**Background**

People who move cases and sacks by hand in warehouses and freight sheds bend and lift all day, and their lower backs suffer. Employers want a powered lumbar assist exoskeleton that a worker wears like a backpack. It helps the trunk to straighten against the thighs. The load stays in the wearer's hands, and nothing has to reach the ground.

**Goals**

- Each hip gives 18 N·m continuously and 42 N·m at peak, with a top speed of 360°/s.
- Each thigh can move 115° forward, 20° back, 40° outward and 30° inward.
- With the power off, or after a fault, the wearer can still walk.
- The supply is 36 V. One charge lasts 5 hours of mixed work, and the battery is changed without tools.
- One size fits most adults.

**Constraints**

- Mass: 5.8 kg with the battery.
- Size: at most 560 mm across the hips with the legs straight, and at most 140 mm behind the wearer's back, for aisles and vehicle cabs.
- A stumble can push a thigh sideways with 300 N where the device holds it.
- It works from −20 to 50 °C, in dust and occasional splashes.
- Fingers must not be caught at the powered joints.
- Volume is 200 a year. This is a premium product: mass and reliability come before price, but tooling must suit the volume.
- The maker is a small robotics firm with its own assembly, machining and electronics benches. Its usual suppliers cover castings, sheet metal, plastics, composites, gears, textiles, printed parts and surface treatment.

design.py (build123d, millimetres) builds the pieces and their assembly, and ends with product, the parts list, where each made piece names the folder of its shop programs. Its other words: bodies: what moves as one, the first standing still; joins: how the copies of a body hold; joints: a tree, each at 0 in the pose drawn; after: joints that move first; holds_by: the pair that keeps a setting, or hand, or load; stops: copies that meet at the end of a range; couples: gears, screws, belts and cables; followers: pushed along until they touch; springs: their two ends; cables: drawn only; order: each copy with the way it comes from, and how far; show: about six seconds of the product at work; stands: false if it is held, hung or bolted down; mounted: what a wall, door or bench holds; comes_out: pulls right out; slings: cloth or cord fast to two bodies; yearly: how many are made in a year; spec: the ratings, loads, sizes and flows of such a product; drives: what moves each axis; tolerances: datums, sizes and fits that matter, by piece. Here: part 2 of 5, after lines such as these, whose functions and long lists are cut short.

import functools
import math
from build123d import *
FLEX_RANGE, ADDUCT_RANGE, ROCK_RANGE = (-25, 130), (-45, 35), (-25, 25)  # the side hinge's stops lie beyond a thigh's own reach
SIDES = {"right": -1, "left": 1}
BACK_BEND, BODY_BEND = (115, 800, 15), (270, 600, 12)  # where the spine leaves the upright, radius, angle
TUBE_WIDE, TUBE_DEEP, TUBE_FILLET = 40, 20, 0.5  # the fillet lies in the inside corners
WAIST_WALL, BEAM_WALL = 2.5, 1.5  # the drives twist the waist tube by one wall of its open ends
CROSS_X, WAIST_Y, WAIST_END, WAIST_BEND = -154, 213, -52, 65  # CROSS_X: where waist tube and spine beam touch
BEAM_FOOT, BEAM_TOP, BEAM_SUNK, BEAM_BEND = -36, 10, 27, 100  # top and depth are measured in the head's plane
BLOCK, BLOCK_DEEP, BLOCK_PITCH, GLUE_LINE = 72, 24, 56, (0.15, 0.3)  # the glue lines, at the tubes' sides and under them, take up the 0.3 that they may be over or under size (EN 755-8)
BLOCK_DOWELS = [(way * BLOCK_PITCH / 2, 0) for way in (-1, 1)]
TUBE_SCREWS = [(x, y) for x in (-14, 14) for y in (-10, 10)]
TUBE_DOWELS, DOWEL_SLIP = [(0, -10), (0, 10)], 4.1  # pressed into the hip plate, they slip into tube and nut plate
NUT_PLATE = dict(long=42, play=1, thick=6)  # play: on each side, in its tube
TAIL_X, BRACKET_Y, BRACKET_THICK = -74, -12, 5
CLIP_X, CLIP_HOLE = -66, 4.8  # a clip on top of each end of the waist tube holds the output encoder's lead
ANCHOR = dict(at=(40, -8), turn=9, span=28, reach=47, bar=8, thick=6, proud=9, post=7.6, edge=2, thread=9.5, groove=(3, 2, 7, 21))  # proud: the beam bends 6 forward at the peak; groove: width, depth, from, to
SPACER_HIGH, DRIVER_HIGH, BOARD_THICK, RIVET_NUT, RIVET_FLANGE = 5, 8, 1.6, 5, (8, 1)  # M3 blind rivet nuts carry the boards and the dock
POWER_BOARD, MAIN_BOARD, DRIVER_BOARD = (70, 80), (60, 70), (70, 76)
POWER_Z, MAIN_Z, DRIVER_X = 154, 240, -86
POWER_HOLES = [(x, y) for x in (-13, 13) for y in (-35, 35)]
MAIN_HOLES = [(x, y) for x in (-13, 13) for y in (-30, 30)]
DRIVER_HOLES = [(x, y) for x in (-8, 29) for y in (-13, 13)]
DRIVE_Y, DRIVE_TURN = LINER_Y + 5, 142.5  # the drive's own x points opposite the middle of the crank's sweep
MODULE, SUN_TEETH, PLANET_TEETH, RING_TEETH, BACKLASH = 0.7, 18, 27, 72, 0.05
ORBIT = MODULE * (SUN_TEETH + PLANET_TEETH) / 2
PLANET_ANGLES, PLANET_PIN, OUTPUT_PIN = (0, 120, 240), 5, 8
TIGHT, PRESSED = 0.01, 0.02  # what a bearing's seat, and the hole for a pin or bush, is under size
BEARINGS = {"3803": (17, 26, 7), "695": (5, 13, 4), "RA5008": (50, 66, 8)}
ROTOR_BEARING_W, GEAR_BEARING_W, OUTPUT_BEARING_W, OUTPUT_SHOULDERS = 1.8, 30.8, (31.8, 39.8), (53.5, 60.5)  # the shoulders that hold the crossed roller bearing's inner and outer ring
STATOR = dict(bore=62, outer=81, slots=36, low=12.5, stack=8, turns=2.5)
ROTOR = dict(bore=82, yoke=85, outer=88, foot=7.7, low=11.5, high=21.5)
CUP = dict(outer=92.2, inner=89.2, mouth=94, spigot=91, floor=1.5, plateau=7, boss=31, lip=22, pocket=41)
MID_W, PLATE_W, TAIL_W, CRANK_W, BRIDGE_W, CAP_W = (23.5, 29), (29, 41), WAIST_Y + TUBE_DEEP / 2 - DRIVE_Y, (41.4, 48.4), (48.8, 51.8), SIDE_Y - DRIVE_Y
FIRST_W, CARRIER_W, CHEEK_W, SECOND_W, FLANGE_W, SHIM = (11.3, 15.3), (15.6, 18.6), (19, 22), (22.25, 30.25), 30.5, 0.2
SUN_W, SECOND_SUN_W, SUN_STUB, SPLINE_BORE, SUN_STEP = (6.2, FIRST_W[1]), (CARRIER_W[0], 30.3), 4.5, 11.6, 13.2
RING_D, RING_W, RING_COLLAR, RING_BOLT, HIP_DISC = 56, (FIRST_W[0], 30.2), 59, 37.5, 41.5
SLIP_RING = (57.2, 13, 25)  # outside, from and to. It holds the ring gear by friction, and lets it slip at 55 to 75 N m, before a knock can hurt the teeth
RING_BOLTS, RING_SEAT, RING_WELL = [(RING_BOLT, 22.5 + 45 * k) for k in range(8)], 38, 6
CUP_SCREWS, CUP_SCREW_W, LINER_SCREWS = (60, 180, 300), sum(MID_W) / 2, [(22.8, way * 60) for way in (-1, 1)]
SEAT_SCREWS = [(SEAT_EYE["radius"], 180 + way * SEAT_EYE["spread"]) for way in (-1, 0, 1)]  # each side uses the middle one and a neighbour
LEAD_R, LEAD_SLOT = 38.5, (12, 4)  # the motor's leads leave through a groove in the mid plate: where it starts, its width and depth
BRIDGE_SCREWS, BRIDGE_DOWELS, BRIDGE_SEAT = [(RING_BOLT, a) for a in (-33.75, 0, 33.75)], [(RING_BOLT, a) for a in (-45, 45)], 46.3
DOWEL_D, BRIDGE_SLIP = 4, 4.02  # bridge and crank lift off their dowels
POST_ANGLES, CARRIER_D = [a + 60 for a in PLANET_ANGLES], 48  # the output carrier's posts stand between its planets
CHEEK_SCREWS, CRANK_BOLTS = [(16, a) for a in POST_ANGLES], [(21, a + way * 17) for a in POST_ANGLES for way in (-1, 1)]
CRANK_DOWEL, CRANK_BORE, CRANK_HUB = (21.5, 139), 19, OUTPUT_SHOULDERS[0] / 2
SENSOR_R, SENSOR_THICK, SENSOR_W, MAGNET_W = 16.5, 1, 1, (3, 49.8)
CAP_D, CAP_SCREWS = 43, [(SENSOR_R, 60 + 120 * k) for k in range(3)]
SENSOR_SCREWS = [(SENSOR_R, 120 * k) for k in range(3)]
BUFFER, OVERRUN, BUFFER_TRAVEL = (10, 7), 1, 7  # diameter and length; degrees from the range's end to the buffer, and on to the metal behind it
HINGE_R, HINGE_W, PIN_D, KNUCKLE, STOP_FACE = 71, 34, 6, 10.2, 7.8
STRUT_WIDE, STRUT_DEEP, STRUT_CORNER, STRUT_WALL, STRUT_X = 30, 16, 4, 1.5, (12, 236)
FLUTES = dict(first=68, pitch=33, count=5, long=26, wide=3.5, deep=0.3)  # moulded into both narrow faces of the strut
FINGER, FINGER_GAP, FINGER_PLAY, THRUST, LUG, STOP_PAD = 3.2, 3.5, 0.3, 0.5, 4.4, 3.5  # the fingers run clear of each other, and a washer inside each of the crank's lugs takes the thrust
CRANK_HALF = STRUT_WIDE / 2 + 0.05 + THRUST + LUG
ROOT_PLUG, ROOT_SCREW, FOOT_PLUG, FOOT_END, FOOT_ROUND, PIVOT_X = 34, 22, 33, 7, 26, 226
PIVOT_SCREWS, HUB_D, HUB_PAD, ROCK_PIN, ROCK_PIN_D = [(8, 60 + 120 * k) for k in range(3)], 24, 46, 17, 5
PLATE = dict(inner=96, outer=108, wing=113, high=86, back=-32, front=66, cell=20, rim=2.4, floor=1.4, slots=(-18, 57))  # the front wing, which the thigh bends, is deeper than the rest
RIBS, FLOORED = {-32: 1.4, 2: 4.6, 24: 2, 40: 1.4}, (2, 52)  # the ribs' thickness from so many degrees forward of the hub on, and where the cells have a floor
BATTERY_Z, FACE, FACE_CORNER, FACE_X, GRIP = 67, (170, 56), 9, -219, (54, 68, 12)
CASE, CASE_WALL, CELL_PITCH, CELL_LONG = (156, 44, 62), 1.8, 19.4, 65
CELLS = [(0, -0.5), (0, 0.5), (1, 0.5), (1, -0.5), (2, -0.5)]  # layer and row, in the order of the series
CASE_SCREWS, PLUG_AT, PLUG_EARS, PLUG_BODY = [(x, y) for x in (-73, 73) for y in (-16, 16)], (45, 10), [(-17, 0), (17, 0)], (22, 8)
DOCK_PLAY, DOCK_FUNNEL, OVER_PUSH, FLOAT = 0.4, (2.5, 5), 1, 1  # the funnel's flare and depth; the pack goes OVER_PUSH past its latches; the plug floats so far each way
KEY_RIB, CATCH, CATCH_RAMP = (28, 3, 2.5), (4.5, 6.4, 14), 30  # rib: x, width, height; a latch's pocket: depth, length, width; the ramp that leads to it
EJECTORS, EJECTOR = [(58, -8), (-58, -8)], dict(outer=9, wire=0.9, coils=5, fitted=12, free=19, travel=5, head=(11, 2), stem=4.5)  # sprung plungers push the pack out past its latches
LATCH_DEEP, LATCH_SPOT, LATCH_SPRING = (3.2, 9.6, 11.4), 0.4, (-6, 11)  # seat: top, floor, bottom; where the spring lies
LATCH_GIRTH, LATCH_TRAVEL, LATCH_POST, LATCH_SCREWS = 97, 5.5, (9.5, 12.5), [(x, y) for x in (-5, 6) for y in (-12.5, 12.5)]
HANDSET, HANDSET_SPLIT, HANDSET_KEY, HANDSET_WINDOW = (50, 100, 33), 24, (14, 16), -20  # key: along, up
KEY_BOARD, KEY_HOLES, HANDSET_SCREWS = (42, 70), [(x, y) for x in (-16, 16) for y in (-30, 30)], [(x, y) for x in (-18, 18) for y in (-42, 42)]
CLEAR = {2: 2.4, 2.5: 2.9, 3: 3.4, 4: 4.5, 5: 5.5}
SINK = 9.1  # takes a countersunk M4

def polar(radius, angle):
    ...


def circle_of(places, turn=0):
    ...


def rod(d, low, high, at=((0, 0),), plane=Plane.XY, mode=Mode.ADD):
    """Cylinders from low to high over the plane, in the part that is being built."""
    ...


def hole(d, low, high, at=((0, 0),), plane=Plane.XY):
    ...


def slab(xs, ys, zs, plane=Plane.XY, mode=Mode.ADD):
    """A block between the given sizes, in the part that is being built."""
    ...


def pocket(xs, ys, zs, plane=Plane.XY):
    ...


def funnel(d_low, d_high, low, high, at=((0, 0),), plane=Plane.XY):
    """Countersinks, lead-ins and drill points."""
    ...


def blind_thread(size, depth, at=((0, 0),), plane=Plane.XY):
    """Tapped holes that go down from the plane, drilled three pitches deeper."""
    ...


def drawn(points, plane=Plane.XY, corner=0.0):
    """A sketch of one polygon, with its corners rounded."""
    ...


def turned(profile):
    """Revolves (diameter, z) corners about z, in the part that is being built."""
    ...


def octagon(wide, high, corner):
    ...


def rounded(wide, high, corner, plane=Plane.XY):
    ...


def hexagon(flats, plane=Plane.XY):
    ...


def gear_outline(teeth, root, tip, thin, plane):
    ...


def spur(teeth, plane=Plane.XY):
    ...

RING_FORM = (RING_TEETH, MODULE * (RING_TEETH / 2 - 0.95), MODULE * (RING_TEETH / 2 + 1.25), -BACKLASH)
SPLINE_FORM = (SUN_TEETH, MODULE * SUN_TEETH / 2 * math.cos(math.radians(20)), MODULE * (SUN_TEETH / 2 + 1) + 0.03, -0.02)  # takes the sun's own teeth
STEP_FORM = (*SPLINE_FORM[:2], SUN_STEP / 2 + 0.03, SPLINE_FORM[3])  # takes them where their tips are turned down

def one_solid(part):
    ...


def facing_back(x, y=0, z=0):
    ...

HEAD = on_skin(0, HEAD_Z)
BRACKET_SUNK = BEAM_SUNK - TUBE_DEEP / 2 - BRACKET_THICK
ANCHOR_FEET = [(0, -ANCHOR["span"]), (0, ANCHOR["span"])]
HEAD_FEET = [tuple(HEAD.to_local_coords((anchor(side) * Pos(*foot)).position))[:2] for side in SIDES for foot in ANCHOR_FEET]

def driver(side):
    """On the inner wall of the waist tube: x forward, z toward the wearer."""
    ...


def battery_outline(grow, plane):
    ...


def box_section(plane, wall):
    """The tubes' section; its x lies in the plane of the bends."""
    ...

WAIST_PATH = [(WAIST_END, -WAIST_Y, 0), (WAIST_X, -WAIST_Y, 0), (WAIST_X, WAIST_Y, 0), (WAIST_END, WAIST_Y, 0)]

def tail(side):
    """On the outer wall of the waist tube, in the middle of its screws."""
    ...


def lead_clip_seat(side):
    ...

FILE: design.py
def waist_holes():
    """Diameter, places and the plane that they go down from."""
    holes = [(DOWEL_SLIP, BLOCK_DOWELS, facing_back(CROSS_X - TUBE_DEEP))]
    for side in SIDES:
        holes += [(CLEAR[5], TUBE_SCREWS, Plane(tail(side))), (DOWEL_SLIP, TUBE_DOWELS, Plane(tail(side))), (RIVET_NUT, DRIVER_HOLES, Plane(driver(side))), (CLIP_HOLE, [(0, 0)], lead_clip_seat(side))]
    return holes


def make_waist_tube():
    with BuildPart() as tube:
        with BuildLine() as path:
            FilletPolyline(*WAIST_PATH, radius=WAIST_BEND)
        sweep(box_section(Plane(WAIST_PATH[0], (0, 1, 0), (-1, 0, 0)), WAIST_WALL), path.wire())
        for d, places, plane in waist_holes():
            hole(d, -4, 1, places, plane)
    return tube.part


BEAM_X = CROSS_X + TUBE_DEEP / 2
BEAM_END = HEAD.from_local_coords((0, BEAM_TOP, -BEAM_SUNK))
BEAM_PATH = [(BEAM_X, 0, BEAM_FOOT), (BEAM_X, 0, BEAM_END.Z - (BEAM_END.X - BEAM_X) / math.tan(math.radians(BACK_BEND[2]))), tuple(BEAM_END)]
BEAM_HEAD = Plane(Location(HEAD) * Pos(0, BRACKET_Y, -BRACKET_SUNK - BRACKET_THICK) * Rot(0, 0, 90))
CLAMP_FACE = Plane((CROSS_X, 0, 0), (0, 0, 1), (1, 0, 0))
DUMP_Z, DUMP_HOLES, BLIND_RIVET = 315, [(way * 9.9, way * 9.15) for way in (-1, 1)], 3.2  # the brake resistor, of the 25 W size, is cooled by the beam
DOCK_SCREWS = [(x, CASE[1] / 2 + 11) for x in (-11, 11)]


def beam_holes():
    return [(CLEAR[5], TUBE_SCREWS, BEAM_HEAD), (RIVET_NUT, POWER_HOLES, facing_back(CROSS_X, 0, POWER_Z)), (RIVET_NUT, MAIN_HOLES, facing_back(CROSS_X, 0, MAIN_Z)),
            (RIVET_NUT, DOCK_SCREWS, facing_back(CROSS_X, 0, BATTERY_Z)), (DOWEL_SLIP, BLOCK_DOWELS, CLAMP_FACE.offset(TUBE_DEEP)), (BLIND_RIVET, DUMP_HOLES, facing_back(CROSS_X, 0, DUMP_Z))]


def make_spine_beam():
    with BuildPart() as beam:
        with BuildLine() as path:
            FilletPolyline(*BEAM_PATH, radius=BEAM_BEND)
        sweep(box_section(Plane(BEAM_PATH[0], (1, 0, 0), (0, 0, 1)), BEAM_WALL), path.wire())
        for d, places, plane in beam_holes():
            hole(d, -4, 1, places, plane)
    return beam.part


BLOCK_BOLTS = [(x, y) for x in (-BLOCK_PITCH / 2, BLOCK_PITCH / 2) for y in (-BLOCK_PITCH / 2, BLOCK_PITCH / 2)]
BLOCK_SEAT, BLOCK_WELL, BLOCK_STEP, BLOCK_WINDOW = 18.5, 9.5, TUBE_DEEP - 4, 38
CHANNEL = (TUBE_WIDE + 2 * GLUE_LINE[0], TUBE_DEEP + GLUE_LINE[1])
SLEEVES, SLEEVE = BLOCK_BOLTS[::3], (7, 3)  # on two of the screws they line the halves up: diameter, and depth in each half
SLEEVE_SEATS, SLEEVE_DEEP = {"block": SLEEVE[0] - PRESSED, "clamp": SLEEVE[0] + 0.06}, {"block": SLEEVE[1], "clamp": SLEEVE[1] + 0.2}


def saddle(half):
    """Four posts on a floor, with a channel along x that a tube is dowelled and bonded into. The screws clamp post on post, so they can't crush the tubes."""
    with BuildPart() as part:
        extrude(rounded(BLOCK, BLOCK, 5), BLOCK_DEEP)
        pocket((-BLOCK, BLOCK), (-CHANNEL[0] / 2, CHANNEL[0] / 2), (0, CHANNEL[1]))
        pocket((-18, 18), (-BLOCK, BLOCK), (0, BLOCK_STEP))
        hole(BLOCK_WINDOW, 0, BLOCK_DEEP)
        hole(4 - PRESSED, 0, BLOCK_DEEP, BLOCK_DOWELS)
        hole(SLEEVE_SEATS[half], 0, SLEEVE_DEEP[half], SLEEVES)
    return part.part


def make_centre_block():
    with BuildPart() as block:
        add(saddle("block"))
        hole(CLEAR[5], 0, BLOCK_DEEP, BLOCK_BOLTS)
        hole(BLOCK_WELL, BLOCK_SEAT, BLOCK_DEEP, BLOCK_BOLTS)
    return block.part


def make_beam_clamp():
    with BuildPart() as clamp:
        add(saddle("clamp"))
        hole(5, 0, BLOCK_DEEP, BLOCK_BOLTS)
    return clamp.part


def nut_plate(wall):
    with BuildPart() as plate:
        extrude(rounded(NUT_PLATE["long"], TUBE_WIDE - 2 * (wall + NUT_PLATE["play"]), 3), -NUT_PLATE["thick"])
        hole(5, -7, 0, TUBE_SCREWS)
        hole(DOWEL_SLIP, -7, 0, TUBE_DOWELS)
    return plate.part


def make_nut_plate():
    return nut_plate(BEAM_WALL)


def make_hip_nut_plate():
    return nut_plate(WAIST_WALL)


BRACKET_SCREWS = [(y, x + BRACKET_Y) for x, y in TUBE_SCREWS]


def make_shoulder_bracket():
    (low_x, low_y), (high_x, high_y) = sorted((p for p in HEAD_FEET if p[0] > 0), key=lambda p: p[1])
    half = [(low_x + 8, low_y - 8), (low_x + 8, low_y + 6), (28, -12), (high_x + 8, high_y - 6), (high_x + 8, high_y + 7), (high_x - 7, high_y + 7), (20, 12)]
    with BuildPart() as bracket:
        extrude(drawn([*half, *[(-x, y) for x, y in half[::-1]]], corner=4), BRACKET_THICK)
        hole(CLEAR[5], 0, BRACKET_THICK, BRACKET_SCREWS)
        hole(CLEAR[4], 0, BRACKET_THICK, HEAD_FEET)
    return bracket.part


def anchor_grooves():
    """The two ends of the groove in each leg of the vee."""
    return [[tuple(Vector(*foot) + (Vector(ANCHOR["reach"], 0) - Vector(*foot)).normalized() * run)[:2] for run in ANCHOR["groove"][2:]] for foot in ANCHOR_FEET]


def make_shoulder_anchor():
    low, high = ANCHOR["proud"], ANCHOR["proud"] + ANCHOR["thick"]
    with BuildPart() as part:
        with BuildSketch(Plane.XY.offset(low)) as vee:
            for foot in ANCHOR_FEET:
                with Locations(Pos(ANCHOR["reach"] / 2, foot[1] / 2) * Rot(0, 0, -math.degrees(math.atan2(foot[1], ANCHOR["reach"])))):
                    SlotCenterToCenter(math.hypot(ANCHOR["reach"], foot[1]), ANCHOR["bar"])
            fillet(vee.vertices().sort_by_distance((ANCHOR["reach"] - 8, 0))[0], 3.5)
        extrude(amount=ANCHOR["thick"])
        fillet(part.edges().group_by(Axis.Z)[-1], ANCHOR["edge"])
        with BuildSketch(Plane.XY.offset(high)):
            for start, end in anchor_grooves():
                SlotCenterPoint((Vector(*start) + Vector(*end)) / 2, end, ANCHOR["groove"][0])
        extrude(amount=-ANCHOR["groove"][1], mode=Mode.SUBTRACT)
        rod(ANCHOR["post"], -BRACKET_SUNK, low, ANCHOR_FEET)
        blind_thread(4, ANCHOR["thread"], [(x, -y) for x, y in ANCHOR_FEET], Plane((0, 0, -BRACKET_SUNK), (1, 0, 0), (0, 0, -1)))
    return part.part


# ================================================================ hip drive
CUP_OUTSIDE = [(CUP["outer"] - 1, 0), (CUP["outer"], 0.5), (CUP["outer"], MID_W[0] - 2.5), (CUP["mouth"], MID_W[0] - 1.5), (CUP["mouth"], MID_W[1])]
CUP_INSIDE = [(CUP["spigot"] + 0.6, MID_W[1]), (CUP["spigot"], MID_W[1] - 0.3), (CUP["spigot"], MID_W[0]), (CUP["inner"], MID_W[0])]
BOSS_TOP, LEAD_NOTCH = ROTOR_BEARING_W + BEARINGS["3803"][2], LEAD_SLOT[0] + 2


def radial(angle, radius, w):
    """A plane that looks outward from the drive's axis."""
    return Plane((*polar(radius, angle), w), (0, 0, 1), (*polar(1, angle), 0))


def plateau_outline():
    """The thick middle of the cup's floor, which the encoder, the liner and the seat eye are screwed to."""
    half = [(24, 23), (28, 60), (26.5, 105), (33.5, 147)]
    return drawn(circle_of([*half, (34, 180), *((radius, -angle) for radius, angle in half[::-1])]), Plane.XY.offset(CUP["floor"]), 6)


def make_motor_cup():
    seat = BEARINGS["3803"][1] - TIGHT
    with BuildPart() as cup:
        extrude(plateau_outline(), CUP["plateau"] - CUP["floor"])
        hole(CUP["boss"] - 1, 0, CUP["plateau"])
        turned([*CUP_OUTSIDE, *CUP_INSIDE, (CUP["inner"], CUP["floor"]), (CUP["boss"], CUP["floor"]), (CUP["boss"], BOSS_TOP), (seat + 0.6, BOSS_TOP), (seat, BOSS_TOP - 0.3),
                (seat, ROTOR_BEARING_W), (CUP["lip"], ROTOR_BEARING_W), (CUP["lip"], SENSOR_W), (CUP["pocket"], SENSOR_W), (CUP["pocket"], 0)])
        for size, places in ((2, SENSOR_SCREWS), (3, LINER_SCREWS), (4, SEAT_SCREWS)):
            hole(size, 0, CUP["plateau"], circle_of(places))
        pocket((LEAD_R, CUP["mouth"]), (-LEAD_NOTCH / 2, LEAD_NOTCH / 2), MID_W)
        for angle in CUP_SCREWS:
            hole(CLEAR[3], -3, 1, plane=radial(angle, CUP["mouth"] / 2, CUP_SCREW_W))
    return cup.part


ROTOR_WEB, ROTOR_DISH, ROTOR_RIM = (ROTOR["foot"], 9.5), (BOSS_TOP + 0.4, 10.8), ROTOR["yoke"] - 0.06
ROTOR_WINDOWS, WINDOW_D = [(32, 45 * k) for k in range(8)], 12
UNDER_RECESS, UPPER_RECESS = (19.6, 38), (44, ROTOR_RIM - 3)  # for the cup's boss, and for the stator's end turns
MAGNET_POCKET, RUN_OUT = 6.1, (14.6, SUN_W[0] + 1.5)  # the groove that the broach ends in: diameter and upper edge


def make_rotor_hub():
    journal, (a, b), (c, d) = BEARINGS["3803"][0], UNDER_RECESS, UPPER_RECESS
    with BuildPart() as hub:
        turned([(0, MAGNET_W[0] + 2.5), (MAGNET_POCKET, MAGNET_W[0] + 2.5), (MAGNET_POCKET, MAGNET_W[0]), (journal - 0.6, MAGNET_W[0]), (journal, MAGNET_W[0] + 0.3), (journal, BOSS_TOP),
                (a, BOSS_TOP), (a, ROTOR_DISH[0]), (b, ROTOR_DISH[0]), (b, ROTOR_WEB[0]), (ROTOR_RIM, ROTOR_WEB[0]), (ROTOR_RIM, ROTOR["low"]), (d, ROTOR["low"]), (d, ROTOR_WEB[1]),
                (c, ROTOR_WEB[1]), (c, ROTOR_DISH[1]), (SPLINE_BORE, ROTOR_DISH[1]), (SPLINE_BORE, RUN_OUT[1]), RUN_OUT, (RUN_OUT[0], SUN_W[0]), (0, SUN_W[0])])
        extrude(gear_outline(*SPLINE_FORM, Plane.XY.offset(RUN_OUT[1])), ROTOR_DISH[1] - RUN_OUT[1], dir=(0, 0, 1), mode=Mode.SUBTRACT)
        hole(WINDOW_D, *ROTOR_WEB, circle_of(ROTOR_WINDOWS))
    return hub.part


MID_SPIGOT, CUP_THREAD = CUP["spigot"] - 0.02, 5.3  # the spigot keeps the rotor's bearing in line with the stator
STATOR_SEAT, STATOR_TOP, RING_PILOT, MID_PILOT = STATOR["bore"] - 0.06, STATOR["low"] + STATOR["stack"], RING_D + 0.05, BEARINGS["RA5008"][1] - 0.04
SLIP_GROOVE = (SLIP_RING[0], SLIP_RING[1] - 0.1, SLIP_RING[2] + 0.1)


def make_mid_plate():
    """Carries the stator outside its hub and the ring gear inside; its pilot clamps the output bearing's outer ring."""
    (low, high), top, (groove, start, end) = MID_W, OUTPUT_BEARING_W[0], SLIP_GROOVE
    with BuildPart() as plate:
        turned([(RING_PILOT, RING_W[0]), (STATOR_SEAT - 0.6, RING_W[0]), (STATOR_SEAT, RING_W[0] + 0.3), (STATOR_SEAT, STATOR_TOP), (STATOR_SEAT + 2, STATOR_TOP), (STATOR_SEAT + 2, low),
                (MID_SPIGOT - 0.6, low), (MID_SPIGOT, low + 0.3), (MID_SPIGOT, high), (MID_PILOT, high), (MID_PILOT, top - 0.3), (MID_PILOT - 0.6, top), (OUTPUT_SHOULDERS[1], top), (OUTPUT_SHOULDERS[1], high),
                (RING_PILOT + 0.6, high), (RING_PILOT, high - 0.3), (RING_PILOT, end), (groove, end), (groove, start), (RING_PILOT, start)])
        hole(3, low, high, circle_of(RING_BOLTS))
        with BuildSketch(Plane.XY.offset(low)):
            SlotCenterPoint((MID_SPIGOT / 2, 0), (LEAD_R, 0), LEAD_SLOT[0])
        extrude(amount=LEAD_SLOT[1], mode=Mode.SUBTRACT)
        for angle in CUP_SCREWS:
            blind_thread(3, CUP_THREAD, plane=radial(angle, MID_SPIGOT / 2, CUP_SCREW_W))
    return plate.part


RING_OUTSIDE = [(RING_D - 1, RING_W[0]), (RING_D, RING_W[0] + 1.2), (RING_D, MID_W[1]), (RING_COLLAR, MID_W[1]), (RING_COLLAR, RING_W[1])]


def make_ring_gear():
    with BuildPart() as gear:
        turned([(0, RING_W[0]), *RING_OUTSIDE, (0, RING_W[1])])
        extrude(gear_outline(*RING_FORM, Plane.XY.offset(RING_W[0])), RING_W[1] - RING_W[0], dir=(0, 0, 1), mode=Mode.SUBTRACT)
    return gear.part


SUN_LONG, SECOND_SUN_LONG = SUN_W[1] - SUN_W[0], SECOND_SUN_W[1] - SECOND_SUN_W[0]


def make_sun_gear():
    with BuildPart() as sun:
        extrude(spur(SUN_TEETH), SUN_LONG, dir=(0, 0, 1))
    return sun.part


def make_second_sun():
    """Its tips are turned down to a shoulder, which the first carrier is seated on."""
    end = SECOND_SUN_LONG + SUN_STUB
    with BuildPart() as sun:
        extrude(spur(SUN_TEETH), SECOND_SUN_LONG, dir=(0, 0, 1))
        turned([(0, SECOND_SUN_LONG), (PLANET_PIN, SECOND_SUN_LONG), (PLANET_PIN, end - 0.3), (PLANET_PIN - 0.6, end), (0, end)])
        add(ring(SUN_STEP, 2 * SUN_STEP, 0, CARRIER_W[1] - CARRIER_W[0]), mode=Mode.SUBTRACT)
    return sun.part


FIRST_PLANET = (FIRST_W[1] - FIRST_W[0], BEARINGS["695"][1] - TIGHT)  # width and bore, pressed on a 695 bearing
SECOND_PLANET = (SECOND_W[1] - SECOND_W[0], 11.01)  # 11 G6, for a K8x11x8 needle cage on a pin of 8 h5


def planet_gear(wide, bore):
    with BuildPart() as gear:
        extrude(spur(PLANET_TEETH), wide, dir=(0, 0, 1))
        hole(bore, 0, wide)
        funnel(bore, bore + 0.6, wide - 0.3, wide)
    return gear.part


def make_first_planet():
    return planet_gear(*FIRST_PLANET)


def make_second_planet():
    return planet_gear(*SECOND_PLANET)


PLANET_PINS, PIN_SEAT, OUTPUT_PIN_SEAT, FIRST_CARRIER_D = [(ORBIT, a) for a in PLANET_ANGLES], PLANET_PIN - PRESSED, OUTPUT_PIN - PRESSED, 42
PIN_LONG = (7, 20)  # of the two stages; they are pressed flush with the first carrier and with the cheek


def make_first_carrier():
    with BuildPart() as carrier:
        rod(FIRST_CARRIER_D, *CARRIER_W)
        extrude(gear_outline(*STEP_FORM, Plane.XY.offset(CARRIER_W[0])), CARRIER_W[1] - CARRIER_W[0], dir=(0, 0, 1), mode=Mode.SUBTRACT)
        hole(PIN_SEAT, *CARRIER_W, circle_of(PLANET_PINS))
    return carrier.part


OUTPUT_TOP, SUN_ROOM, PLANET_ROOM, CARRIER_THREAD = OUTPUT_BEARING_W[1], 15.5, MODULE * (PLANET_TEETH + 2) + 1, (10.2, 8.8)  # the threads' depth, for the cheek and for the crank
OUTPUT_OUTSIDE = [(CARRIER_D, CHEEK_W[1]), (CARRIER_D, FLANGE_W), (OUTPUT_SHOULDERS[0], FLANGE_W), (OUTPUT_SHOULDERS[0], OUTPUT_BEARING_W[0]), (BEARINGS["RA5008"][0], OUTPUT_BEARING_W[0]),
                  (BEARINGS["RA5008"][0], OUTPUT_TOP - 0.4), (BEARINGS["RA5008"][0] - 0.8, OUTPUT_TOP), (CRANK_BORE - 0.03, OUTPUT_TOP), (CRANK_BORE - 0.03, MAGNET_W[1] - 0.5), (CRANK_BORE - 1, MAGNET_W[1])]
SUN_SEAT = BEARINGS["695"][1] + 0.02  # the second sun comes with its bearing pressed on, which slides down to the shoulder in retaining compound: no force goes through the balls
OUTPUT_INSIDE = [(11, MAGNET_W[1] - 5), (11, GEAR_BEARING_W + 4), (SUN_SEAT, GEAR_BEARING_W + 4), (SUN_SEAT, FLANGE_W + 0.3), (SUN_SEAT + 0.6, FLANGE_W), (SUN_ROOM, FLANGE_W), (SUN_ROOM, CHEEK_W[1])]
OUTPUT_SECTION = [*OUTPUT_OUTSIDE, (MAGNET_POCKET, MAGNET_W[1]), (MAGNET_POCKET, MAGNET_W[1] - 2.5), (0, MAGNET_W[1] - 2.5), (0, OUTPUT_INSIDE[0][1]), *OUTPUT_INSIDE]


def make_output_carrier():
    """A flange in the output bearing, with three posts that carry the cheek: each planet's pin is held at both ends."""
    with BuildPart() as carrier:
        turned(OUTPUT_SECTION)
        with BuildSketch(Plane.XY.offset(CHEEK_W[1])), PolarLocations(ORBIT + PLANET_ROOM / 2, len(PLANET_ANGLES)):
            SlotCenterToCenter(PLANET_ROOM, PLANET_ROOM)
        extrude(amount=FLANGE_W - CHEEK_W[1], mode=Mode.SUBTRACT)
        for d, places in ((OUTPUT_PIN_SEAT, PLANET_PINS), (DOWEL_D - PRESSED, [CRANK_DOWEL])):
            hole(d, FLANGE_W, OUTPUT_TOP, circle_of(places))
        blind_thread(4, CARRIER_THREAD[0], circle_of(CHEEK_SCREWS), Plane((0, 0, CHEEK_W[1]), (1, 0, 0), (0, 0, -1)))
        blind_thread(4, CARRIER_THREAD[1], circle_of(CRANK_BOLTS), Plane.XY.offset(OUTPUT_TOP))
    return carrier.part


def make_carrier_cheek():
    low, high = CHEEK_W
    with BuildPart() as cheek:
        rod(CARRIER_D, low, high)
        for d, places in ((SUN_ROOM, [(0, 0)]), (OUTPUT_PIN_SEAT, PLANET_PINS), (CLEAR[4], CHEEK_SCREWS)):
            hole(d, low, high, circle_of(places))
        funnel(SINK, CLEAR[4], low, low + (SINK - CLEAR[4]) / 2, circle_of(CHEEK_SCREWS))
    return cheek.part


PLATE_SEAT, SEAL_BORE, SEAL_DEEP = BEARINGS["RA5008"][1] - TIGHT, 68.7, 0.8  # a 1 mm O-ring lies round the mid plate's pilot

@functools.cache
def make_right_hip_plate():
    low, high = PLATE_W
    with BuildPart() as plate:
        with BuildSketch(Plane.XY.offset(TAIL_W)) as shape:
            Circle(HIP_DISC)
            with Locations(((TAIL_X - 22) / 2, 0)):
                RectangleRounded(22 - TAIL_X, TUBE_WIDE, 6)
            fillet(shape.vertices().filter_by(lambda v: abs(abs(v.Y) - TUBE_WIDE / 2) < 0.01 and v.X > -HIP_DISC), 12)
        extrude(amount=high - TAIL_W)
        rod(2 * HIP_DISC, low, TAIL_W)
        hole(OUTPUT_SHOULDERS[1], low, high)
        hole(PLATE_SEAT, low, OUTPUT_BEARING_W[1])
        hole(SEAL_BORE, low, low + SEAL_DEEP)
        funnel(PLATE_SEAT + 0.6, PLATE_SEAT, low + SEAL_DEEP, low + SEAL_DEEP + 0.3)
        for d, places in ((CLEAR[3], RING_BOLTS), (4, BRIDGE_SCREWS), (DOWEL_D - PRESSED, BRIDGE_DOWELS)):
            hole(d, low, high, circle_of(places, DRIVE_TURN))
        hole(RING_WELL, RING_SEAT, high, circle_of(RING_BOLTS, DRIVE_TURN))
        hole(CLEAR[5], low, high, [(TAIL_X + x, y) for x, y in TUBE_SCREWS])
        hole(DOWEL_D - PRESSED, low, high, [(TAIL_X + x, y) for x, y in TUBE_DOWELS])
    return plate.part


def make_left_hip_plate():
    with BuildPart() as plate:
        add(mirror(make_right_hip_plate(), Plane.XZ, mode=Mode.PRIVATE))
    return plate.part


STOP_ANGLE = 180 - (FLEX_RANGE[1] - FLEX_RANGE[0]) / 2 - OVERRUN  # the crank touches its buffer, from the drive's x
BUFFERS = [(RING_BOLT, way * (STOP_ANGLE - math.degrees(math.asin((CRANK_HALF + BUFFER[0] / 2) / RING_BOLT)))) for way in (-1, 1)]
BRIDGE_HUB, BRIDGE_FOOT, BRIDGE_BORE, BRIDGE_WELL = 19.5, (29, 46), 24.5, 7.5
LEAD_WAY, LEAD_GROOVE, LEAD_TONGUE = 155, (6, 1.2), (11, 52)  # the output encoder's lead lies in a groove (width, depth), and a tongue (width, reach) carries it over the finger guard
SCOOP_RELIEF = (16, BRIDGE_W[1] - 2.5, (43, 180))  # clears the side cover's scoop: diameter, floor, place


def bridge_blank():
    """A foot round the back of the crank, and a plate from it to the hub."""
    (inner, outer), metal = BRIDGE_FOOT, STOP_ANGLE - BUFFER_TRAVEL
    corner = metal - math.degrees(math.asin(CRANK_HALF / outer))
    tangent = corner + math.degrees(math.acos(BRIDGE_HUB / outer))
    with BuildPart() as blank:
        with BuildSketch(Plane.XY.offset(BRIDGE_W[0])) as top:
            with BuildLine():
                CenterArc((0, 0), outer, -corner, 2 * corner)
                CenterArc((0, 0), BRIDGE_HUB, tangent, 360 - 2 * tangent)
                for way in (-1, 1):
                    Line(polar(outer, way * corner), polar(BRIDGE_HUB, way * tangent))
            make_face()
            with Locations(Rot(0, 0, LEAD_WAY - DRIVE_TURN)):
                Rectangle(LEAD_TONGUE[1], LEAD_TONGUE[0], align=(Align.MIN, Align.CENTER))
            fillet(top.vertices().filter_by(lambda v: abs(math.hypot(v.X, v.Y) - outer) < 0.01 and v.X > outer / 2), 4.5)
        extrude(amount=BRIDGE_W[1] - BRIDGE_W[0])
        with BuildSketch(Plane.XY.offset(PLATE_W[1])):
            Circle(outer)
            Circle(inner, mode=Mode.SUBTRACT)
            for way in (-1, 1):  # the two faces that the buffers stand out from, and that back them
                with Locations(Rot(0, 0, way * metal) * Pos(0, way * (50 - CRANK_HALF))):
                    Rectangle(200, 100, mode=Mode.SUBTRACT)
        extrude(amount=BRIDGE_W[0] - PLATE_W[1])
    return blank.part


@functools.cache
def make_right_bridge():
    (wide, deep), (relief, floor, place) = LEAD_GROOVE, SCOOP_RELIEF
    with BuildPart() as bridge:
        add(bridge_blank())
        hole(BUFFER[0] + 0.1, PLATE_W[1], BRIDGE_W[0], circle_of(BUFFERS))
        hole(BRIDGE_BORE, *BRIDGE_W)
        hole(CLEAR[4], PLATE_W[1], BRIDGE_W[1], circle_of(BRIDGE_SCREWS))
        hole(BRIDGE_WELL, BRIDGE_SEAT, BRIDGE_W[1], circle_of(BRIDGE_SCREWS))
        hole(BRIDGE_SLIP, PLATE_W[1], BRIDGE_W[1], circle_of(BRIDGE_DOWELS))
        hole(2.5, *BRIDGE_W, circle_of(CAP_SCREWS, -DRIVE_TURN))
        hole(2, *BRIDGE_W, circle_of(SENSOR_SCREWS, -DRIVE_TURN))
        hole(relief, floor, BRIDGE_W[1], circle_of([place], -DRIVE_TURN))
        pocket((0, LEAD_TONGUE[1] + 1), (-wide / 2, wide / 2), (BRIDGE_W[1] - deep, BRIDGE_W[1]), Plane.XY.rotated((0, 0, LEAD_WAY - DRIVE_TURN)))
    return bridge.part


def make_left_bridge():
    with BuildPart() as bridge:
        add(mirror(make_right_bridge(), Plane.XZ, mode=Mode.PRIVATE))
    return bridge.part


# ================================================================ legs
FINGERS = [(k - 2) * (FINGER + FINGER_GAP) for k in range(5)]  # the strut root's five, along the pin
CRANK_FINGERS = [y + (FINGER + FINGER_GAP) / 2 for y in FINGERS[:-1]]  # the crank's four lie between them, and its two lugs outside
CRANK_GAPS = [(y - FINGER / 2 - (THRUST + 0.05 if y == FINGERS[0] else FINGER_PLAY), y + FINGER / 2 + (THRUST + 0.05 if y == FINGERS[-1] else FINGER_PLAY)) for y in FINGERS]
CRANK_SEAT, BUSH_SEAT = CRANK_W[1] - 4.2, PIN_D + 2 - PRESSED
CRANK_NECK, CRANK_WELL, CRANK_SLOT = 38, 7.4, HINGE_R - STOP_FACE - 2
CRANK_BEND = dict(throat=44, belly=60, shoulder=45, ramp=49.4, radius=6.5)  # the arm drops between the hip plate's rim and the side cover's
GUARD_D, GUARD_W, GUARD_EAR, GUARD_SCREW, GUARD_THREAD = (2 * BRIDGE_FOOT[1] + 2, 2 * BRIDGE_FOOT[1] + 6), (42, 47.8), 2.5, (55, 37), 6.5  # its screws go into the flanks, at the middle of the arm's deep part


def crank_outline(reach):
    with BuildSketch(Plane.XY.offset(CRANK_W[0])) as hub:
        Circle(CRANK_HUB)
        Rectangle(reach, 2 * CRANK_HALF, align=(Align.MIN, Align.CENTER))
        fillet(hub.vertices().filter_by(lambda v: 1 < v.X < CRANK_HUB and abs(v.Y) > 1), CRANK_BEND["radius"])
    return hub.sketch


def knuckle_outline():
    """The crank's end from the side; the two flats at its corners are the hinge's stops."""
    stop = lambda angle, along: tuple(Vector(HINGE_R, HINGE_W) + Vector(*polar(STOP_FACE, angle)) + Vector(*polar(along, angle + 90)))[:2]
    nose = lambda angle: tuple(Vector(HINGE_R, HINGE_W) + Vector(*polar(STOP_FACE - 0.3, angle)))[:2]
    out, inward, top, bottom = -ADDUCT_RANGE[0], -ADDUCT_RANGE[1], HINGE_W + KNUCKLE, HINGE_W - KNUCKLE
    reach = lambda angle, w: (w - stop(angle, 0)[1]) / math.cos(math.radians(angle))
    upper, lower, throat, ramp = reach(out, top), reach(inward, bottom), (CRANK_BEND["throat"], CRANK_W[0]), (CRANK_BEND["ramp"], top)
    with BuildSketch(Plane.XZ) as knuckle:
        with BuildLine():
            Polyline(nose(out), stop(out, upper - STOP_PAD), stop(out, upper), ramp, (CRANK_BEND["shoulder"], CRANK_W[1]), (CRANK_NECK, CRANK_W[1]), (CRANK_NECK, CRANK_W[0]), throat,
                     (CRANK_BEND["belly"], bottom), stop(inward, lower), stop(inward, lower + STOP_PAD), nose(inward))
            ThreePointArc(nose(inward), nose((out + inward) / 2), nose(out))
        make_face()
        fillet([knuckle.vertices().sort_by_distance(corner)[0] for corner in (throat, ramp)], CRANK_BEND["radius"])
    return knuckle.sketch


def crank_flank(way):
    """At a guard screw; z points out of the flank."""
    return Plane((GUARD_SCREW[0], way * CRANK_HALF, GUARD_SCREW[1]), (1, 0, 0), (0, way, 0))


def make_crank():
    with BuildPart() as crank:
        extrude(crank_outline(CRANK_NECK), CRANK_W[1] - CRANK_W[0])
        extrude(knuckle_outline(), CRANK_HALF, both=True)
        rod(2 * CRANK_HUB, OUTPUT_TOP, CRANK_W[0])  # holds the output bearing's inner ring against the carrier's shoulder
        for gap in CRANK_GAPS:
            pocket((CRANK_SLOT, HINGE_R + 10), gap, (HINGE_W - KNUCKLE, CRANK_W[1]))
        hole(BUSH_SEAT, -CRANK_HALF, CRANK_HALF, [(HINGE_R, HINGE_W)], Plane.XZ)
        funnel(BUSH_SEAT + 0.6, BUSH_SEAT, -CRANK_HALF, 0.3 - CRANK_HALF, [(HINGE_R, HINGE_W)], Plane.XZ)
        for d, places in ((CRANK_BORE, [(0, 0)]), (CLEAR[4], CRANK_BOLTS), (BRIDGE_SLIP, [CRANK_DOWEL])):
            hole(d, OUTPUT_TOP, CRANK_W[1], circle_of(places))
        hole(CRANK_WELL, CRANK_SEAT, CRANK_W[1], circle_of(CRANK_BOLTS))
        for way in (-1, 1):
            blind_thread(3, GUARD_THREAD, plane=crank_flank(way))
    return crank.part


def make_finger_guard():
    """Turns with the crank, and keeps fingers out from between it and its stops"""
    (bore, outer), (low, high), (x, w) = GUARD_D, GUARD_W, GUARD_SCREW
    ear = [(40, low), (40, high), (43.5, high), (47, HINGE_W + KNUCKLE - 0.5), (x + 4, HINGE_W + KNUCKLE - 0.5), (x + 4, w - 4), (x - 4, w - 4)]
    with BuildPart() as guard:
        rod(outer, low, high)
        extrude(drawn(ear, Plane.XZ), CRANK_HALF + GUARD_EAR, both=True)
        hole(bore, w - 4, high)
        pocket((0, outer), (-CRANK_HALF, CRANK_HALF), (w - 4, high))
        hole(CLEAR[3], -outer, outer, [GUARD_SCREW], Plane.XZ)
    return guard.part


def strut_section(x, less):
    return drawn(octagon(STRUT_WIDE - 2 * less, STRUT_DEEP - 2 * less, STRUT_CORNER - 0.6 * less), Plane.YZ.offset(x))


def root_outline(end):
    with BuildSketch(Plane.XZ) as side:
        with BuildLine():
            Polyline((0, STOP_FACE), (STOP_FACE - 1, STRUT_DEEP / 2), (end, STRUT_DEEP / 2), (end, -STRUT_DEEP / 2), (STOP_FACE - 1, -STRUT_DEEP / 2), (0, -STOP_FACE))
            ThreePointArc((0, -STOP_FACE), (-STOP_FACE, 0), (0, STOP_FACE))
        make_face()
    return side.sketch


def make_strut_root():
    with BuildPart() as root:
        extrude(root_outline(STRUT_X[0]), STRUT_WIDE / 2, both=True)
        extrude(strut_section(STRUT_X[0], STRUT_WALL + 0.1), ROOT_PLUG)
        for y in FINGERS[:-1]:
            pocket((-10, STOP_FACE), (y + FINGER / 2, y + FINGER / 2 + FINGER_GAP), (-10, 10))
        hole(BUSH_SEAT, -20, 20, plane=Plane.XZ)
        for plane in (Plane.XZ, Plane.ZX):
            funnel(BUSH_SEAT, BUSH_SEAT + 0.6, STRUT_WIDE / 2 - 0.3, STRUT_WIDE / 2, plane=plane)
        hole(3, -10, 10, [(ROOT_SCREW, 0)])
    return root.part


PIVOT_HOLES = [(PIVOT_X + x, y) for x, y in circle_of(PIVOT_SCREWS)]


def make_strut_tube():
    with BuildPart() as tube:
        extrude(strut_section(STRUT_X[0], 0), STRUT_X[1] - STRUT_X[0])
        extrude(strut_section(STRUT_X[0], STRUT_WALL), STRUT_X[1] - STRUT_X[0], mode=Mode.SUBTRACT)
        hole(CLEAR[3], 0, 10, [(ROOT_SCREW, 0)])
        hole(CLEAR[3], -10, 10, PIVOT_HOLES)
        hole(ROCK_PIN_D + 0.2, -10, 0, [(PIVOT_X - ROCK_PIN, 0)])
        for way in (-1, 1):
            with BuildSketch(Plane((0, way * STRUT_WIDE / 2, 0), (1, 0, 0), (0, way, 0))), Locations(*((FLUTES["first"] + k * FLUTES["pitch"], 0) for k in range(FLUTES["count"]))):
                SlotOverall(FLUTES["long"], FLUTES["wide"])
            extrude(amount=-FLUTES["deep"], mode=Mode.SUBTRACT)
    return tube.part


def make_strut_foot():
    with BuildPart() as foot:
        extrude(strut_section(STRUT_X[1], 0), FOOT_END)
        extrude(strut_section(STRUT_X[1], STRUT_WALL + 0.1), -FOOT_PLUG)
        hole(CLEAR[3], -10, 10, PIVOT_HOLES)
        hole(ROCK_PIN_D - PRESSED, -10, 10, [(PIVOT_X - ROCK_PIN, 0)])
        rod(2 * FOOT_ROUND, -10, 10, [(STRUT_X[1] + FOOT_END - FOOT_ROUND, 0)], mode=Mode.INTERSECT)
    return foot.part


HUB_LONG, DRAG_RING = 8.4, (22, 1.5, -4)  # an O-ring in the hub keeps the cuff where it is set: bore, cord, place
HUB_BORE, RING_LEAD = HUB_D + 0.4, dict(angle=20, long=1.6, edge=0.5)  # in the thigh plate; the O-ring goes in greased, over a lead-in with rounded edges (ISO 3601-2)
HUB = [(0, 0), (HUB_D - 0.8, 0), (HUB_D, -0.4), (HUB_D, DRAG_RING[2] + 1), (DRAG_RING[0], DRAG_RING[2] + 1), (DRAG_RING[0], DRAG_RING[2] - 1), (HUB_D, DRAG_RING[2] - 1),
       (HUB_D, -HUB_LONG), (HUB_D + 8, -HUB_LONG), (HUB_D + 8, -HUB_LONG - 2.5), (0, -HUB_LONG - 2.5)]


def make_cuff_hub():
    with BuildPart() as hub:
        turned(HUB)
        hole(3, -12, 0, circle_of(PIVOT_SCREWS))
    return hub.part


def round_thigh(angle, radius, x=0.0):
    """A plane on the cuff, so many degrees forward of the strut: x along the thigh, z outward."""
    out = Vector(0, math.sin(math.radians(angle)), math.cos(math.radians(angle)))
    return Plane(out * radius + Vector(x, 0, 0), (1, 0, 0), out)


def cuff_sector(inner, outer, back, front, high, corners=None):
    with BuildPart() as sector:
        revolve(drawn([(-high / 2, inner), (high / 2, inner), (high / 2, outer), (-high / 2, outer)], Plane((0, 0, 0), (1, 0, 0), (0, -1, 0)).rotated((-front, 0, 0))), Axis.X, front - back)
        for angle, radius in zip((back, front), corners or ()):
            fillet(sector.edges().filter_by(GeomType.LINE).filter_by(lambda e: abs(abs((e % 0).dot(round_thigh(angle, 1).z_dir)) - 1) < 1e-6), radius)
    return sector.part


def hub_seat(low, shoulder, high):
    """Half the section of the thigh plate's bore: the well for the hub's flange, the O-ring's lead-in, and the bore that it drags in."""
    bore, well, (angle, long, edge) = HUB_BORE / 2, (HUB_D + 9) / 2, RING_LEAD.values()
    lead_in = [(bore + long * math.tan(math.radians(angle)), shoulder), (bore, shoulder + long)]
    with BuildSketch(Plane.XZ) as section:
        Polygon((0, low), (well, low), (well, shoulder), *lead_in, (bore, high), (0, high), align=None)
        fillet([section.vertices().sort_by_distance(corner)[0] for corner in lead_in], edge)
    return section.sketch


def make_thigh_plate():
    inner, outer, wing, high, back, front, cell, rim, floor, slots = PLATE.values()
    rib = lambda angle: RIBS[max(start for start in RIBS if start <= angle)]
    degrees = lambda run: math.degrees(run / outer)
    with BuildPart() as solid_parts:  # what stays whole among the cells
        rod(HUB_PAD + 1, inner - 5, wing + 5)
        add(cuff_sector(inner - 4, inner + floor, *FLOORED, high))
        for angle in slots:
            extrude(rounded(48, 10, 4.9, round_thigh(angle, inner - 5)), 30)
    places = [((row + column % 2 / 2) * cell, degrees(column * cell * math.sqrt(3) / 2)) for column in range(-3, 7) for row in range(-3, 4)]
    prisms = [Solid.make_loft([hexagon((cell - rib(angle)) * f, Plane(Location(round_thigh(angle, outer * f, x)) * Rot(0, 0, 30))).wire() for f in (0.85, 1.08)], True) for x, angle in places if abs(x) < high / 2]
    field = cuff_sector(inner - 3, wing + 1, back + degrees(rim), front - degrees(rim), high - 2 * rim, (30 - rim, 6 - rim)).cut(solid_parts.part)
    cells = [c for c in field.cut(field.cut(*prisms)).solids() if c.volume > 250]
    with BuildPart() as plate:
        add(cuff_sector(inner, wing, back, front, high, (30, 6)))
        add(cuff_sector(outer, wing + 1, back - 1, 0, high + 2), mode=Mode.SUBTRACT)
        pocket((-high, high), (-1, wing), (outer, wing + 1))  # the strut swings over it
        rod(HUB_PAD, outer - 4, outer + 1)
        revolve(hub_seat(inner - 5, outer + 1.4 - HUB_LONG, outer + 2), Axis.Z, mode=Mode.SUBTRACT)
        for way in (0, 180):  # the arc for the stop pin, at both ends, so that one plate serves both legs
            with BuildSketch(Plane.XY.offset(outer - 4)):
                with BuildLine(mode=Mode.PRIVATE) as arc:
                    CenterArc((0, 0), ROCK_PIN, way + ROCK_RANGE[0] + 0.6, ROCK_RANGE[1] - ROCK_RANGE[0] - 1.2)
                SlotArc(arc.edge(), ROCK_PIN_D + 0.4)
            extrude(amount=6, mode=Mode.SUBTRACT)
        for angle in slots:
            extrude(rounded(41, 5, 2.4, round_thigh(angle, inner - 5)), 30, mode=Mode.SUBTRACT)
        for ends in ((back - 2, slots[0]), (slots[1], front + 2)):  # room for the straps under the end bars
            add(cuff_sector(inner - 2, inner + 2.4, *ends, 40), mode=Mode.SUBTRACT)
    with BuildPart() as honeycomb:
        add(one_solid(plate.part.cut(*cells)))
    return honeycomb.part


# ================================================================ battery, latches and hand controller
LID_THICK, LID_BOSS, GAUGE_X, GRIP_BEVEL, GRIP_HOLE = 2, 8, 19, 2.5, (21, -23)
GRIP_TOP = LID_THICK + GRIP[2]
CELL_AT = [(row * CELL_PITCH, -1.1 - (layer + 0.5) * CELL_PITCH) for layer, row in CELLS]  # y, z in the case
CELL_START, HOLDER_WIDE, STRIP = 0.3, 8, 0.15
HOLDER_STEP = CELL_AT[2][1] - CELL_PITCH / 2 - 0.6  # beside the third layer's one row; the protection board lies on it


def make_battery_lid():
    side = Plane((0, 0, 0), (1, 0, 0), (0, -1, 0))
    with BuildPart() as lid:
        extrude(battery_outline(0, Plane.XY), LID_THICK)
        extrude(drawn([(-GRIP[1] / 2, LID_THICK), (GRIP[1] / 2, LID_THICK), (GRIP[0] / 2, GRIP_TOP), (-GRIP[0] / 2, GRIP_TOP)], side), FACE[1] / 2, both=True)
        fillet(lid.edges().filter_by(Axis.Y).group_by(Axis.Z)[-1], 4)
        extrude(drawn([(2 - GRIP[1] / 2, -1), (GRIP[1] / 2 - 2, -1), (GRIP[0] / 2 - 2, GRIP_TOP - 2), (2 - GRIP[0] / 2, GRIP_TOP - 2)], side), CASE[1] / 2 - CASE_WALL, both=True, mode=Mode.SUBTRACT)
        for way in (-1, 1):
            end = way * FACE[1] / 2
            extrude(drawn([(end - way * GRIP_BEVEL, GRIP_TOP), (end, GRIP_TOP), (end, GRIP_TOP - GRIP_BEVEL)], Plane.YZ), GRIP[1] / 2, both=True, mode=Mode.SUBTRACT)
        hole(2.5, GRIP_TOP - 3, GRIP_TOP, [GRIP_HOLE])
        rod(5.1, -LID_BOSS, 0, CASE_SCREWS)
        hole(1.7, -LID_BOSS, 0, CASE_SCREWS)
        hole(12.2, 0, GRIP_TOP)
        for x in (-GAUGE_X, GAUGE_X):
            extrude(rounded(5.2, 14.2, 2.5, Plane((x, 0, GRIP_TOP))), -3, mode=Mode.SUBTRACT)
    return lid.part


SOCKET_SEAT, PLUG_SEAT, EAR_THICK = 6.5, 4.5, 2  # from the case's and the dock's floor to the ears of the connector's halves
PLUG_SCREWS = [(PLUG_AT[0] + x, PLUG_AT[1] + y) for x, y in PLUG_EARS]


def make_battery_case():
    (wide, high, deep), (catch, ledge, track), (rib_x, rib_wide, rib_high) = CASE, CATCH, KEY_RIB
    with BuildPart() as case:
        extrude(rounded(wide, high, 3), -deep)
        chamfer(case.edges().group_by(Axis.Z)[0], 1.5)
        extrude(rounded(wide - 2 * CASE_WALL, high - 2 * CASE_WALL, 1.2), CASE_WALL - deep, mode=Mode.SUBTRACT)
        rod(8, 1.5 - deep, 0, CASE_SCREWS)
        hole(5.9, -LID_BOSS, 0, CASE_SCREWS)
        hole(2.5, -deep, 0, CASE_SCREWS)
        hole(5, -deep, -LID_BOSS - 3, CASE_SCREWS)
        for way in (-1, 1):  # a long ramp pushes each latch back, and it drops into its pocket
            ramp = lambda inset, low: drawn([(way * (wide / 2 - inset), CATCH_RAMP - deep), (way * (wide / 2 - inset), low - deep), (way * (wide / 2 - inset - catch), low - deep)], Plane.XZ)
            extrude(ramp(CASE_WALL, CASE_WALL), track / 2 + CASE_WALL, both=True)
            extrude(ramp(0, 0), track / 2, both=True, mode=Mode.SUBTRACT)
            slab((way * (wide / 2 - catch - CASE_WALL), way * (wide / 2 - 1)), (-track / 2 - CASE_WALL, track / 2 + CASE_WALL), (-ledge - 3, 0))
            pocket((way * (wide / 2 - catch), way * wide), (-track / 2, track / 2), (-ledge, 0))
        slab((rib_x - rib_wide / 2, rib_x + rib_wide / 2), (high / 2, high / 2 + rib_high), (1.5 - deep, 0))  # keeps it out of the dock the wrong way round
        rod(5.5, 1 - deep, SOCKET_SEAT - deep, PLUG_SCREWS)
        hole(1.7, 1.2 - deep, SOCKET_SEAT - deep, PLUG_SCREWS)
        extrude(rounded(PLUG_BODY[0] + 0.4, PLUG_BODY[1] + 0.4, 1, Plane((*PLUG_AT, -deep))), CASE_WALL, mode=Mode.SUBTRACT)
    return case.part


def make_cell_holder():
    half, low, step = CASE[1] / 2 - CASE_WALL - 0.1, CASE_WALL - CASE[2], HOLDER_STEP
    with BuildPart() as holder:
        extrude(drawn([(-half, -0.1), (half, -0.1), (half, step), (0.6, step), (0.6, low), (-half, low)], Plane.YZ, 3), HOLDER_WIDE / 2, both=True)
        hole(18.7, -5, 5, CELL_AT, Plane.YZ)
        hole(5, -5, 5, [(0, -1)], Plane.YZ)
    return holder.part


DOCK_EAR, DOCK_MOUTH, DOCK_WALL, DOCK_FLOOR, PEG_D = 4, -3, 1.8, -CASE[2] - OVER_PUSH, 5
EJECTOR_SEAT, PEG_END = -CASE[2] - EJECTOR["head"][1] - EJECTOR["fitted"], DOCK_FLOOR - PLUG_SEAT - EAR_THICK - 0.3
EJECTOR_END = EJECTOR_SEAT - 2 - EJECTOR["travel"]


def make_battery_dock():
    (wide, high, deep), (flare, lead), (rib_x, rib_wide, rib_high) = CASE, DOCK_FUNNEL, KEY_RIB
    beam, back = FACE_X + LID_THICK - CROSS_X, DOCK_FLOOR - 2
    section = lambda grow, z: rounded(wide + 2 * (DOCK_PLAY + grow), high + 2 * (DOCK_PLAY + grow), 3.2 + grow, Plane.XY.offset(z))
    with BuildPart() as dock:
        loft([section(DOCK_WALL + grow, z) for grow, z in ((flare, DOCK_MOUTH), (0, DOCK_MOUTH - lead), (0, back))], ruled=True)
        slab((rib_x - rib_wide / 2 - 3, rib_x + rib_wide / 2 + 3), (high / 2, high / 2 + rib_high + 3), (back, DOCK_MOUTH))
        rod(EJECTOR["head"][0] + 4, EJECTOR_SEAT - 2, back, EJECTORS)
        rod(10, DOCK_FLOOR - PLUG_SEAT, back, PLUG_SCREWS)
        rod(PEG_D, PEG_END, back, PLUG_SCREWS)
        loft([section(grow, z) for grow, z in ((flare, DOCK_MOUTH), (0, DOCK_MOUTH - lead), (0, DOCK_FLOOR))], ruled=True, mode=Mode.SUBTRACT)
        groove = [(rib_wide / 2 + 2 * DOCK_PLAY + grow, z) for grow, z in ((flare, DOCK_MOUTH), (0, DOCK_MOUTH - lead), (0, DOCK_FLOOR))]
        extrude(drawn([*((rib_x + x, z) for x, z in groove), *((rib_x - x, z) for x, z in groove[::-1])], Plane.XZ), high / 2 + rib_high + 1, dir=(0, 1, 0), mode=Mode.SUBTRACT)
        pocket((-TUBE_WIDE / 2 - 0.5, TUBE_WIDE / 2 + 0.5), (-high, high), (back, beam))
        pocket((-wide, wide), (-16, 16), (-14, 0))  # room for the latches' seats
        for x in (-56, 0, 56):  # windows
            extrude(rounded(34, 34, 6, Plane((x, 0, -33), (1, 0, 0), (0, 1, 0))), high, both=True, mode=Mode.SUBTRACT)
        slab((-18, 18), (high / 2 + 1, DOCK_SCREWS[0][1] + 6), (beam, beam + DOCK_EAR))
        hole(CLEAR[3], beam, beam + DOCK_EAR, DOCK_SCREWS)
        hole(RIVET_FLANGE[0] + 0.6, beam, beam + RIVET_FLANGE[1], DOCK_SCREWS)
        for x in (-BLOCK_PITCH / 2 + 6, BLOCK_PITCH / 2 - 6):  # feet on the centre block
            slab((x - 1.5, x + 1.5), (BLOCK / 2 - BATTERY_Z, -high / 2 - 1), (-deep, -deep + 20))
        hole(EJECTOR["head"][0] + 1, EJECTOR_SEAT, DOCK_FLOOR, EJECTORS)
        rod(EJECTOR["stem"] + 2.4, EJECTOR_SEAT, EJECTOR_SEAT + EJECTOR["fitted"] - OVER_PUSH, EJECTORS)  # guides plunger and spring
        hole(EJECTOR["stem"] + 0.4, EJECTOR_SEAT - 2, DOCK_FLOOR, EJECTORS)
        hole(1.7, PEG_END, DOCK_FLOOR, PLUG_SCREWS)
        extrude(rounded(PLUG_BODY[0] + 2 * FLOAT, PLUG_BODY[1] + 2 * FLOAT, 1, Plane((*PLUG_AT, DOCK_FLOOR))), -2, mode=Mode.SUBTRACT)
    return dock.part


def make_eject_plunger():
    (wide, thick), long = EJECTOR["head"], -CASE[2] - EJECTOR_END
    with BuildPart() as plunger:
        rod(wide, -thick, 0)
        rod(EJECTOR["stem"], -long, -thick)
        chamfer(plunger.edges().group_by(Axis.Z)[-1] + plunger.edges().group_by(Axis.Z)[0], 0.4)
        hole(1.7, -long, 7 - long)
    return plunger.part


def make_eject_spring():
    with BuildPart() as spring:
        rod(EJECTOR["outer"], 0, EJECTOR["fitted"])
        hole(EJECTOR["outer"] - 2 * EJECTOR["wire"], 0, EJECTOR["fitted"])
    return spring.part


SPRING_DEEP = (LATCH_DEEP[0] + LATCH_DEEP[1]) / 2
SPRING_AXIS = Plane((0, 0, -SPRING_DEEP), (0, 1, 0), (1, 0, 0))
RUNNER, RUNNER_HALF, KNOB_HIGH, SPRING_D, SPRING_WIRE, SPRING_FREE = (-13, 9), 9.5, 8, 3.2, 0.35, 24


def make_latch():
    top, floor = -LATCH_DEEP[0] - 0.2, -LATCH_DEEP[1]
    with BuildPart() as slider:
        slab(RUNNER, (-RUNNER_HALF, RUNNER_HALF), (floor, top))
        pocket((LATCH_POST[0] - LATCH_TRAVEL, RUNNER[1]), (-7.2, 7.2), (floor, top))  # the runner forks round the seat's post, and is long enough not to cock
        extrude(drawn([(RUNNER[0], top), (-20, top), (-21.5, top - 3.5), (-21.5, top - 4.5), (RUNNER[0], top - 4.5)], Plane.XZ), 6, both=True)  # the bolt
        extrude(rounded(11, 14, 2, Plane((-2.5, 0, top))), KNOB_HIGH - top)
        fillet(slider.edges().group_by(Axis.Z)[-1], 1.5)
        funnel(2, 4, KNOB_HIGH - 1, KNOB_HIGH, [(-2.5, 0)])
        hole(3.8, LATCH_SPRING[0], 5, plane=SPRING_AXIS)
    return slider.part


def make_latch_seat():
    top, floor, bottom = LATCH_DEEP
    half = [(RUNNER[0] - 2, 15), (9, 15), (13.5, RUNNER_HALF + 2)]
    with BuildPart() as seat:
        extrude(drawn([*half, *[(x, -y) for x, y in half[::-1]]], Plane.XY.offset(-bottom), 1), bottom - top)
        pocket((RUNNER[0], 20), (-RUNNER_HALF - 0.3, RUNNER_HALF + 0.3), (-floor, 0))
        pocket((-20, 0), (-6.3, 6.3), (-top - 4.8, 0))
        slab(LATCH_POST, (-6.8, 6.8), (-floor, 7))
        hole(3.8, 0, LATCH_SPRING[1], plane=SPRING_AXIS)
        hole(1.7, -bottom, -top, LATCH_SCREWS)
    return seat.part


def make_latch_spring():
    with BuildPart() as spring:
        rod(SPRING_D, 0, LATCH_SPRING[1] - LATCH_SPRING[0])
        hole(SPRING_D - 2 * SPRING_WIRE, 0, LATCH_SPRING[1] - LATCH_SPRING[0])
    return spring.part


KEY_BOARD_Z, HANDSET_SEAT, CORD_Z = 7, HANDSET_SPLIT - 5, 14
HANDSET_KEYS = [Plane((way * HANDSET[0] / 2, *HANDSET_KEY), (0, 1, 0), (way, 0, 0)) for way in (-1, 1)]
CORD_HOLE = Plane((0, HANDSET[1] / 2, CORD_Z), (1, 0, 0), (0, 1, 0))


def make_controller_case():
    wide, long, _ = HANDSET
    with BuildPart() as case:
        extrude(rounded(wide, long, 6), HANDSET_SPLIT)
        chamfer(case.edges().group_by(Axis.Z)[0], 1.5)
        extrude(rounded(wide - 4, long - 4, 4, Plane.XY.offset(2)), HANDSET_SPLIT, mode=Mode.SUBTRACT)
        rod(8, 1, HANDSET_SPLIT, HANDSET_SCREWS)
        hole(2.5, 0, HANDSET_SPLIT, HANDSET_SCREWS)
        hole(5, 0, HANDSET_SEAT, HANDSET_SCREWS)
        rod(5.5, 1, KEY_BOARD_Z, KEY_HOLES)
        hole(1.7, 1.2, KEY_BOARD_Z, KEY_HOLES)
        for plane in HANDSET_KEYS:
            hole(8.2, -3, 1, plane=plane)
        hole(8.1, -3, 1, plane=CORD_HOLE)
    return case.part


def make_controller_lid():
    wide, long, high = HANDSET
    with BuildPart() as lid:
        loft([rounded(wide, long, 6, Plane.XY.offset(HANDSET_SPLIT)), rounded(wide - 8, long - 14, 6, Plane.XY.offset(high))])
        loft([rounded(wide - 4, long - 5, 4, Plane.XY.offset(HANDSET_SPLIT)), rounded(wide - 10, long - 16, 4, Plane.XY.offset(high - 2))], mode=Mode.SUBTRACT)
        rod(5.4, HANDSET_SPLIT, HANDSET_SPLIT + 6, HANDSET_SCREWS)
        hole(1.7, HANDSET_SPLIT, HANDSET_SPLIT + 5.4, HANDSET_SCREWS)
        extrude(rounded(14.2, 28.2, 2, Plane((0, HANDSET_WINDOW, high))), -3, mode=Mode.SUBTRACT)
    return lid.part


# ================================================================ boards, bare
def bare_board(size, holes, d):
    with BuildPart() as board:
        extrude(rounded(*size, 3), BOARD_THICK)
        hole(d, 0, BOARD_THICK, holes)
    return board.part


def make_power_board():
    return bare_board(POWER_BOARD, POWER_HOLES, 3.2)


def make_main_board():
    return bare_board(MAIN_BOARD, MAIN_HOLES, 3.2)


def make_driver_board():
    return bare_board(DRIVER_BOARD, DRIVER_HOLES, 3.2)


def make_key_board():
    return bare_board(KEY_BOARD, KEY_HOLES, 2.4)


SENSOR_EDGE = 3  # from a screw to the edge


def make_encoder_board():
    with BuildPart() as board:
        extrude(drawn([polar(SENSOR_R + 2 * SENSOR_EDGE, angle) for _, angle in SENSOR_SCREWS], corner=SENSOR_EDGE), SENSOR_THICK)
        hole(2.2, 0, SENSOR_THICK, circle_of(SENSOR_SCREWS))
    return board.part


# ================================================================ bought parts
KEY = {2: 1.5, 2.5: 2, 3: 2.5, 4: 3, 5: 4}


def shank(size, long):
    return [(size, 0.4 - long), (size - 0.8, -long), (0, -long)]
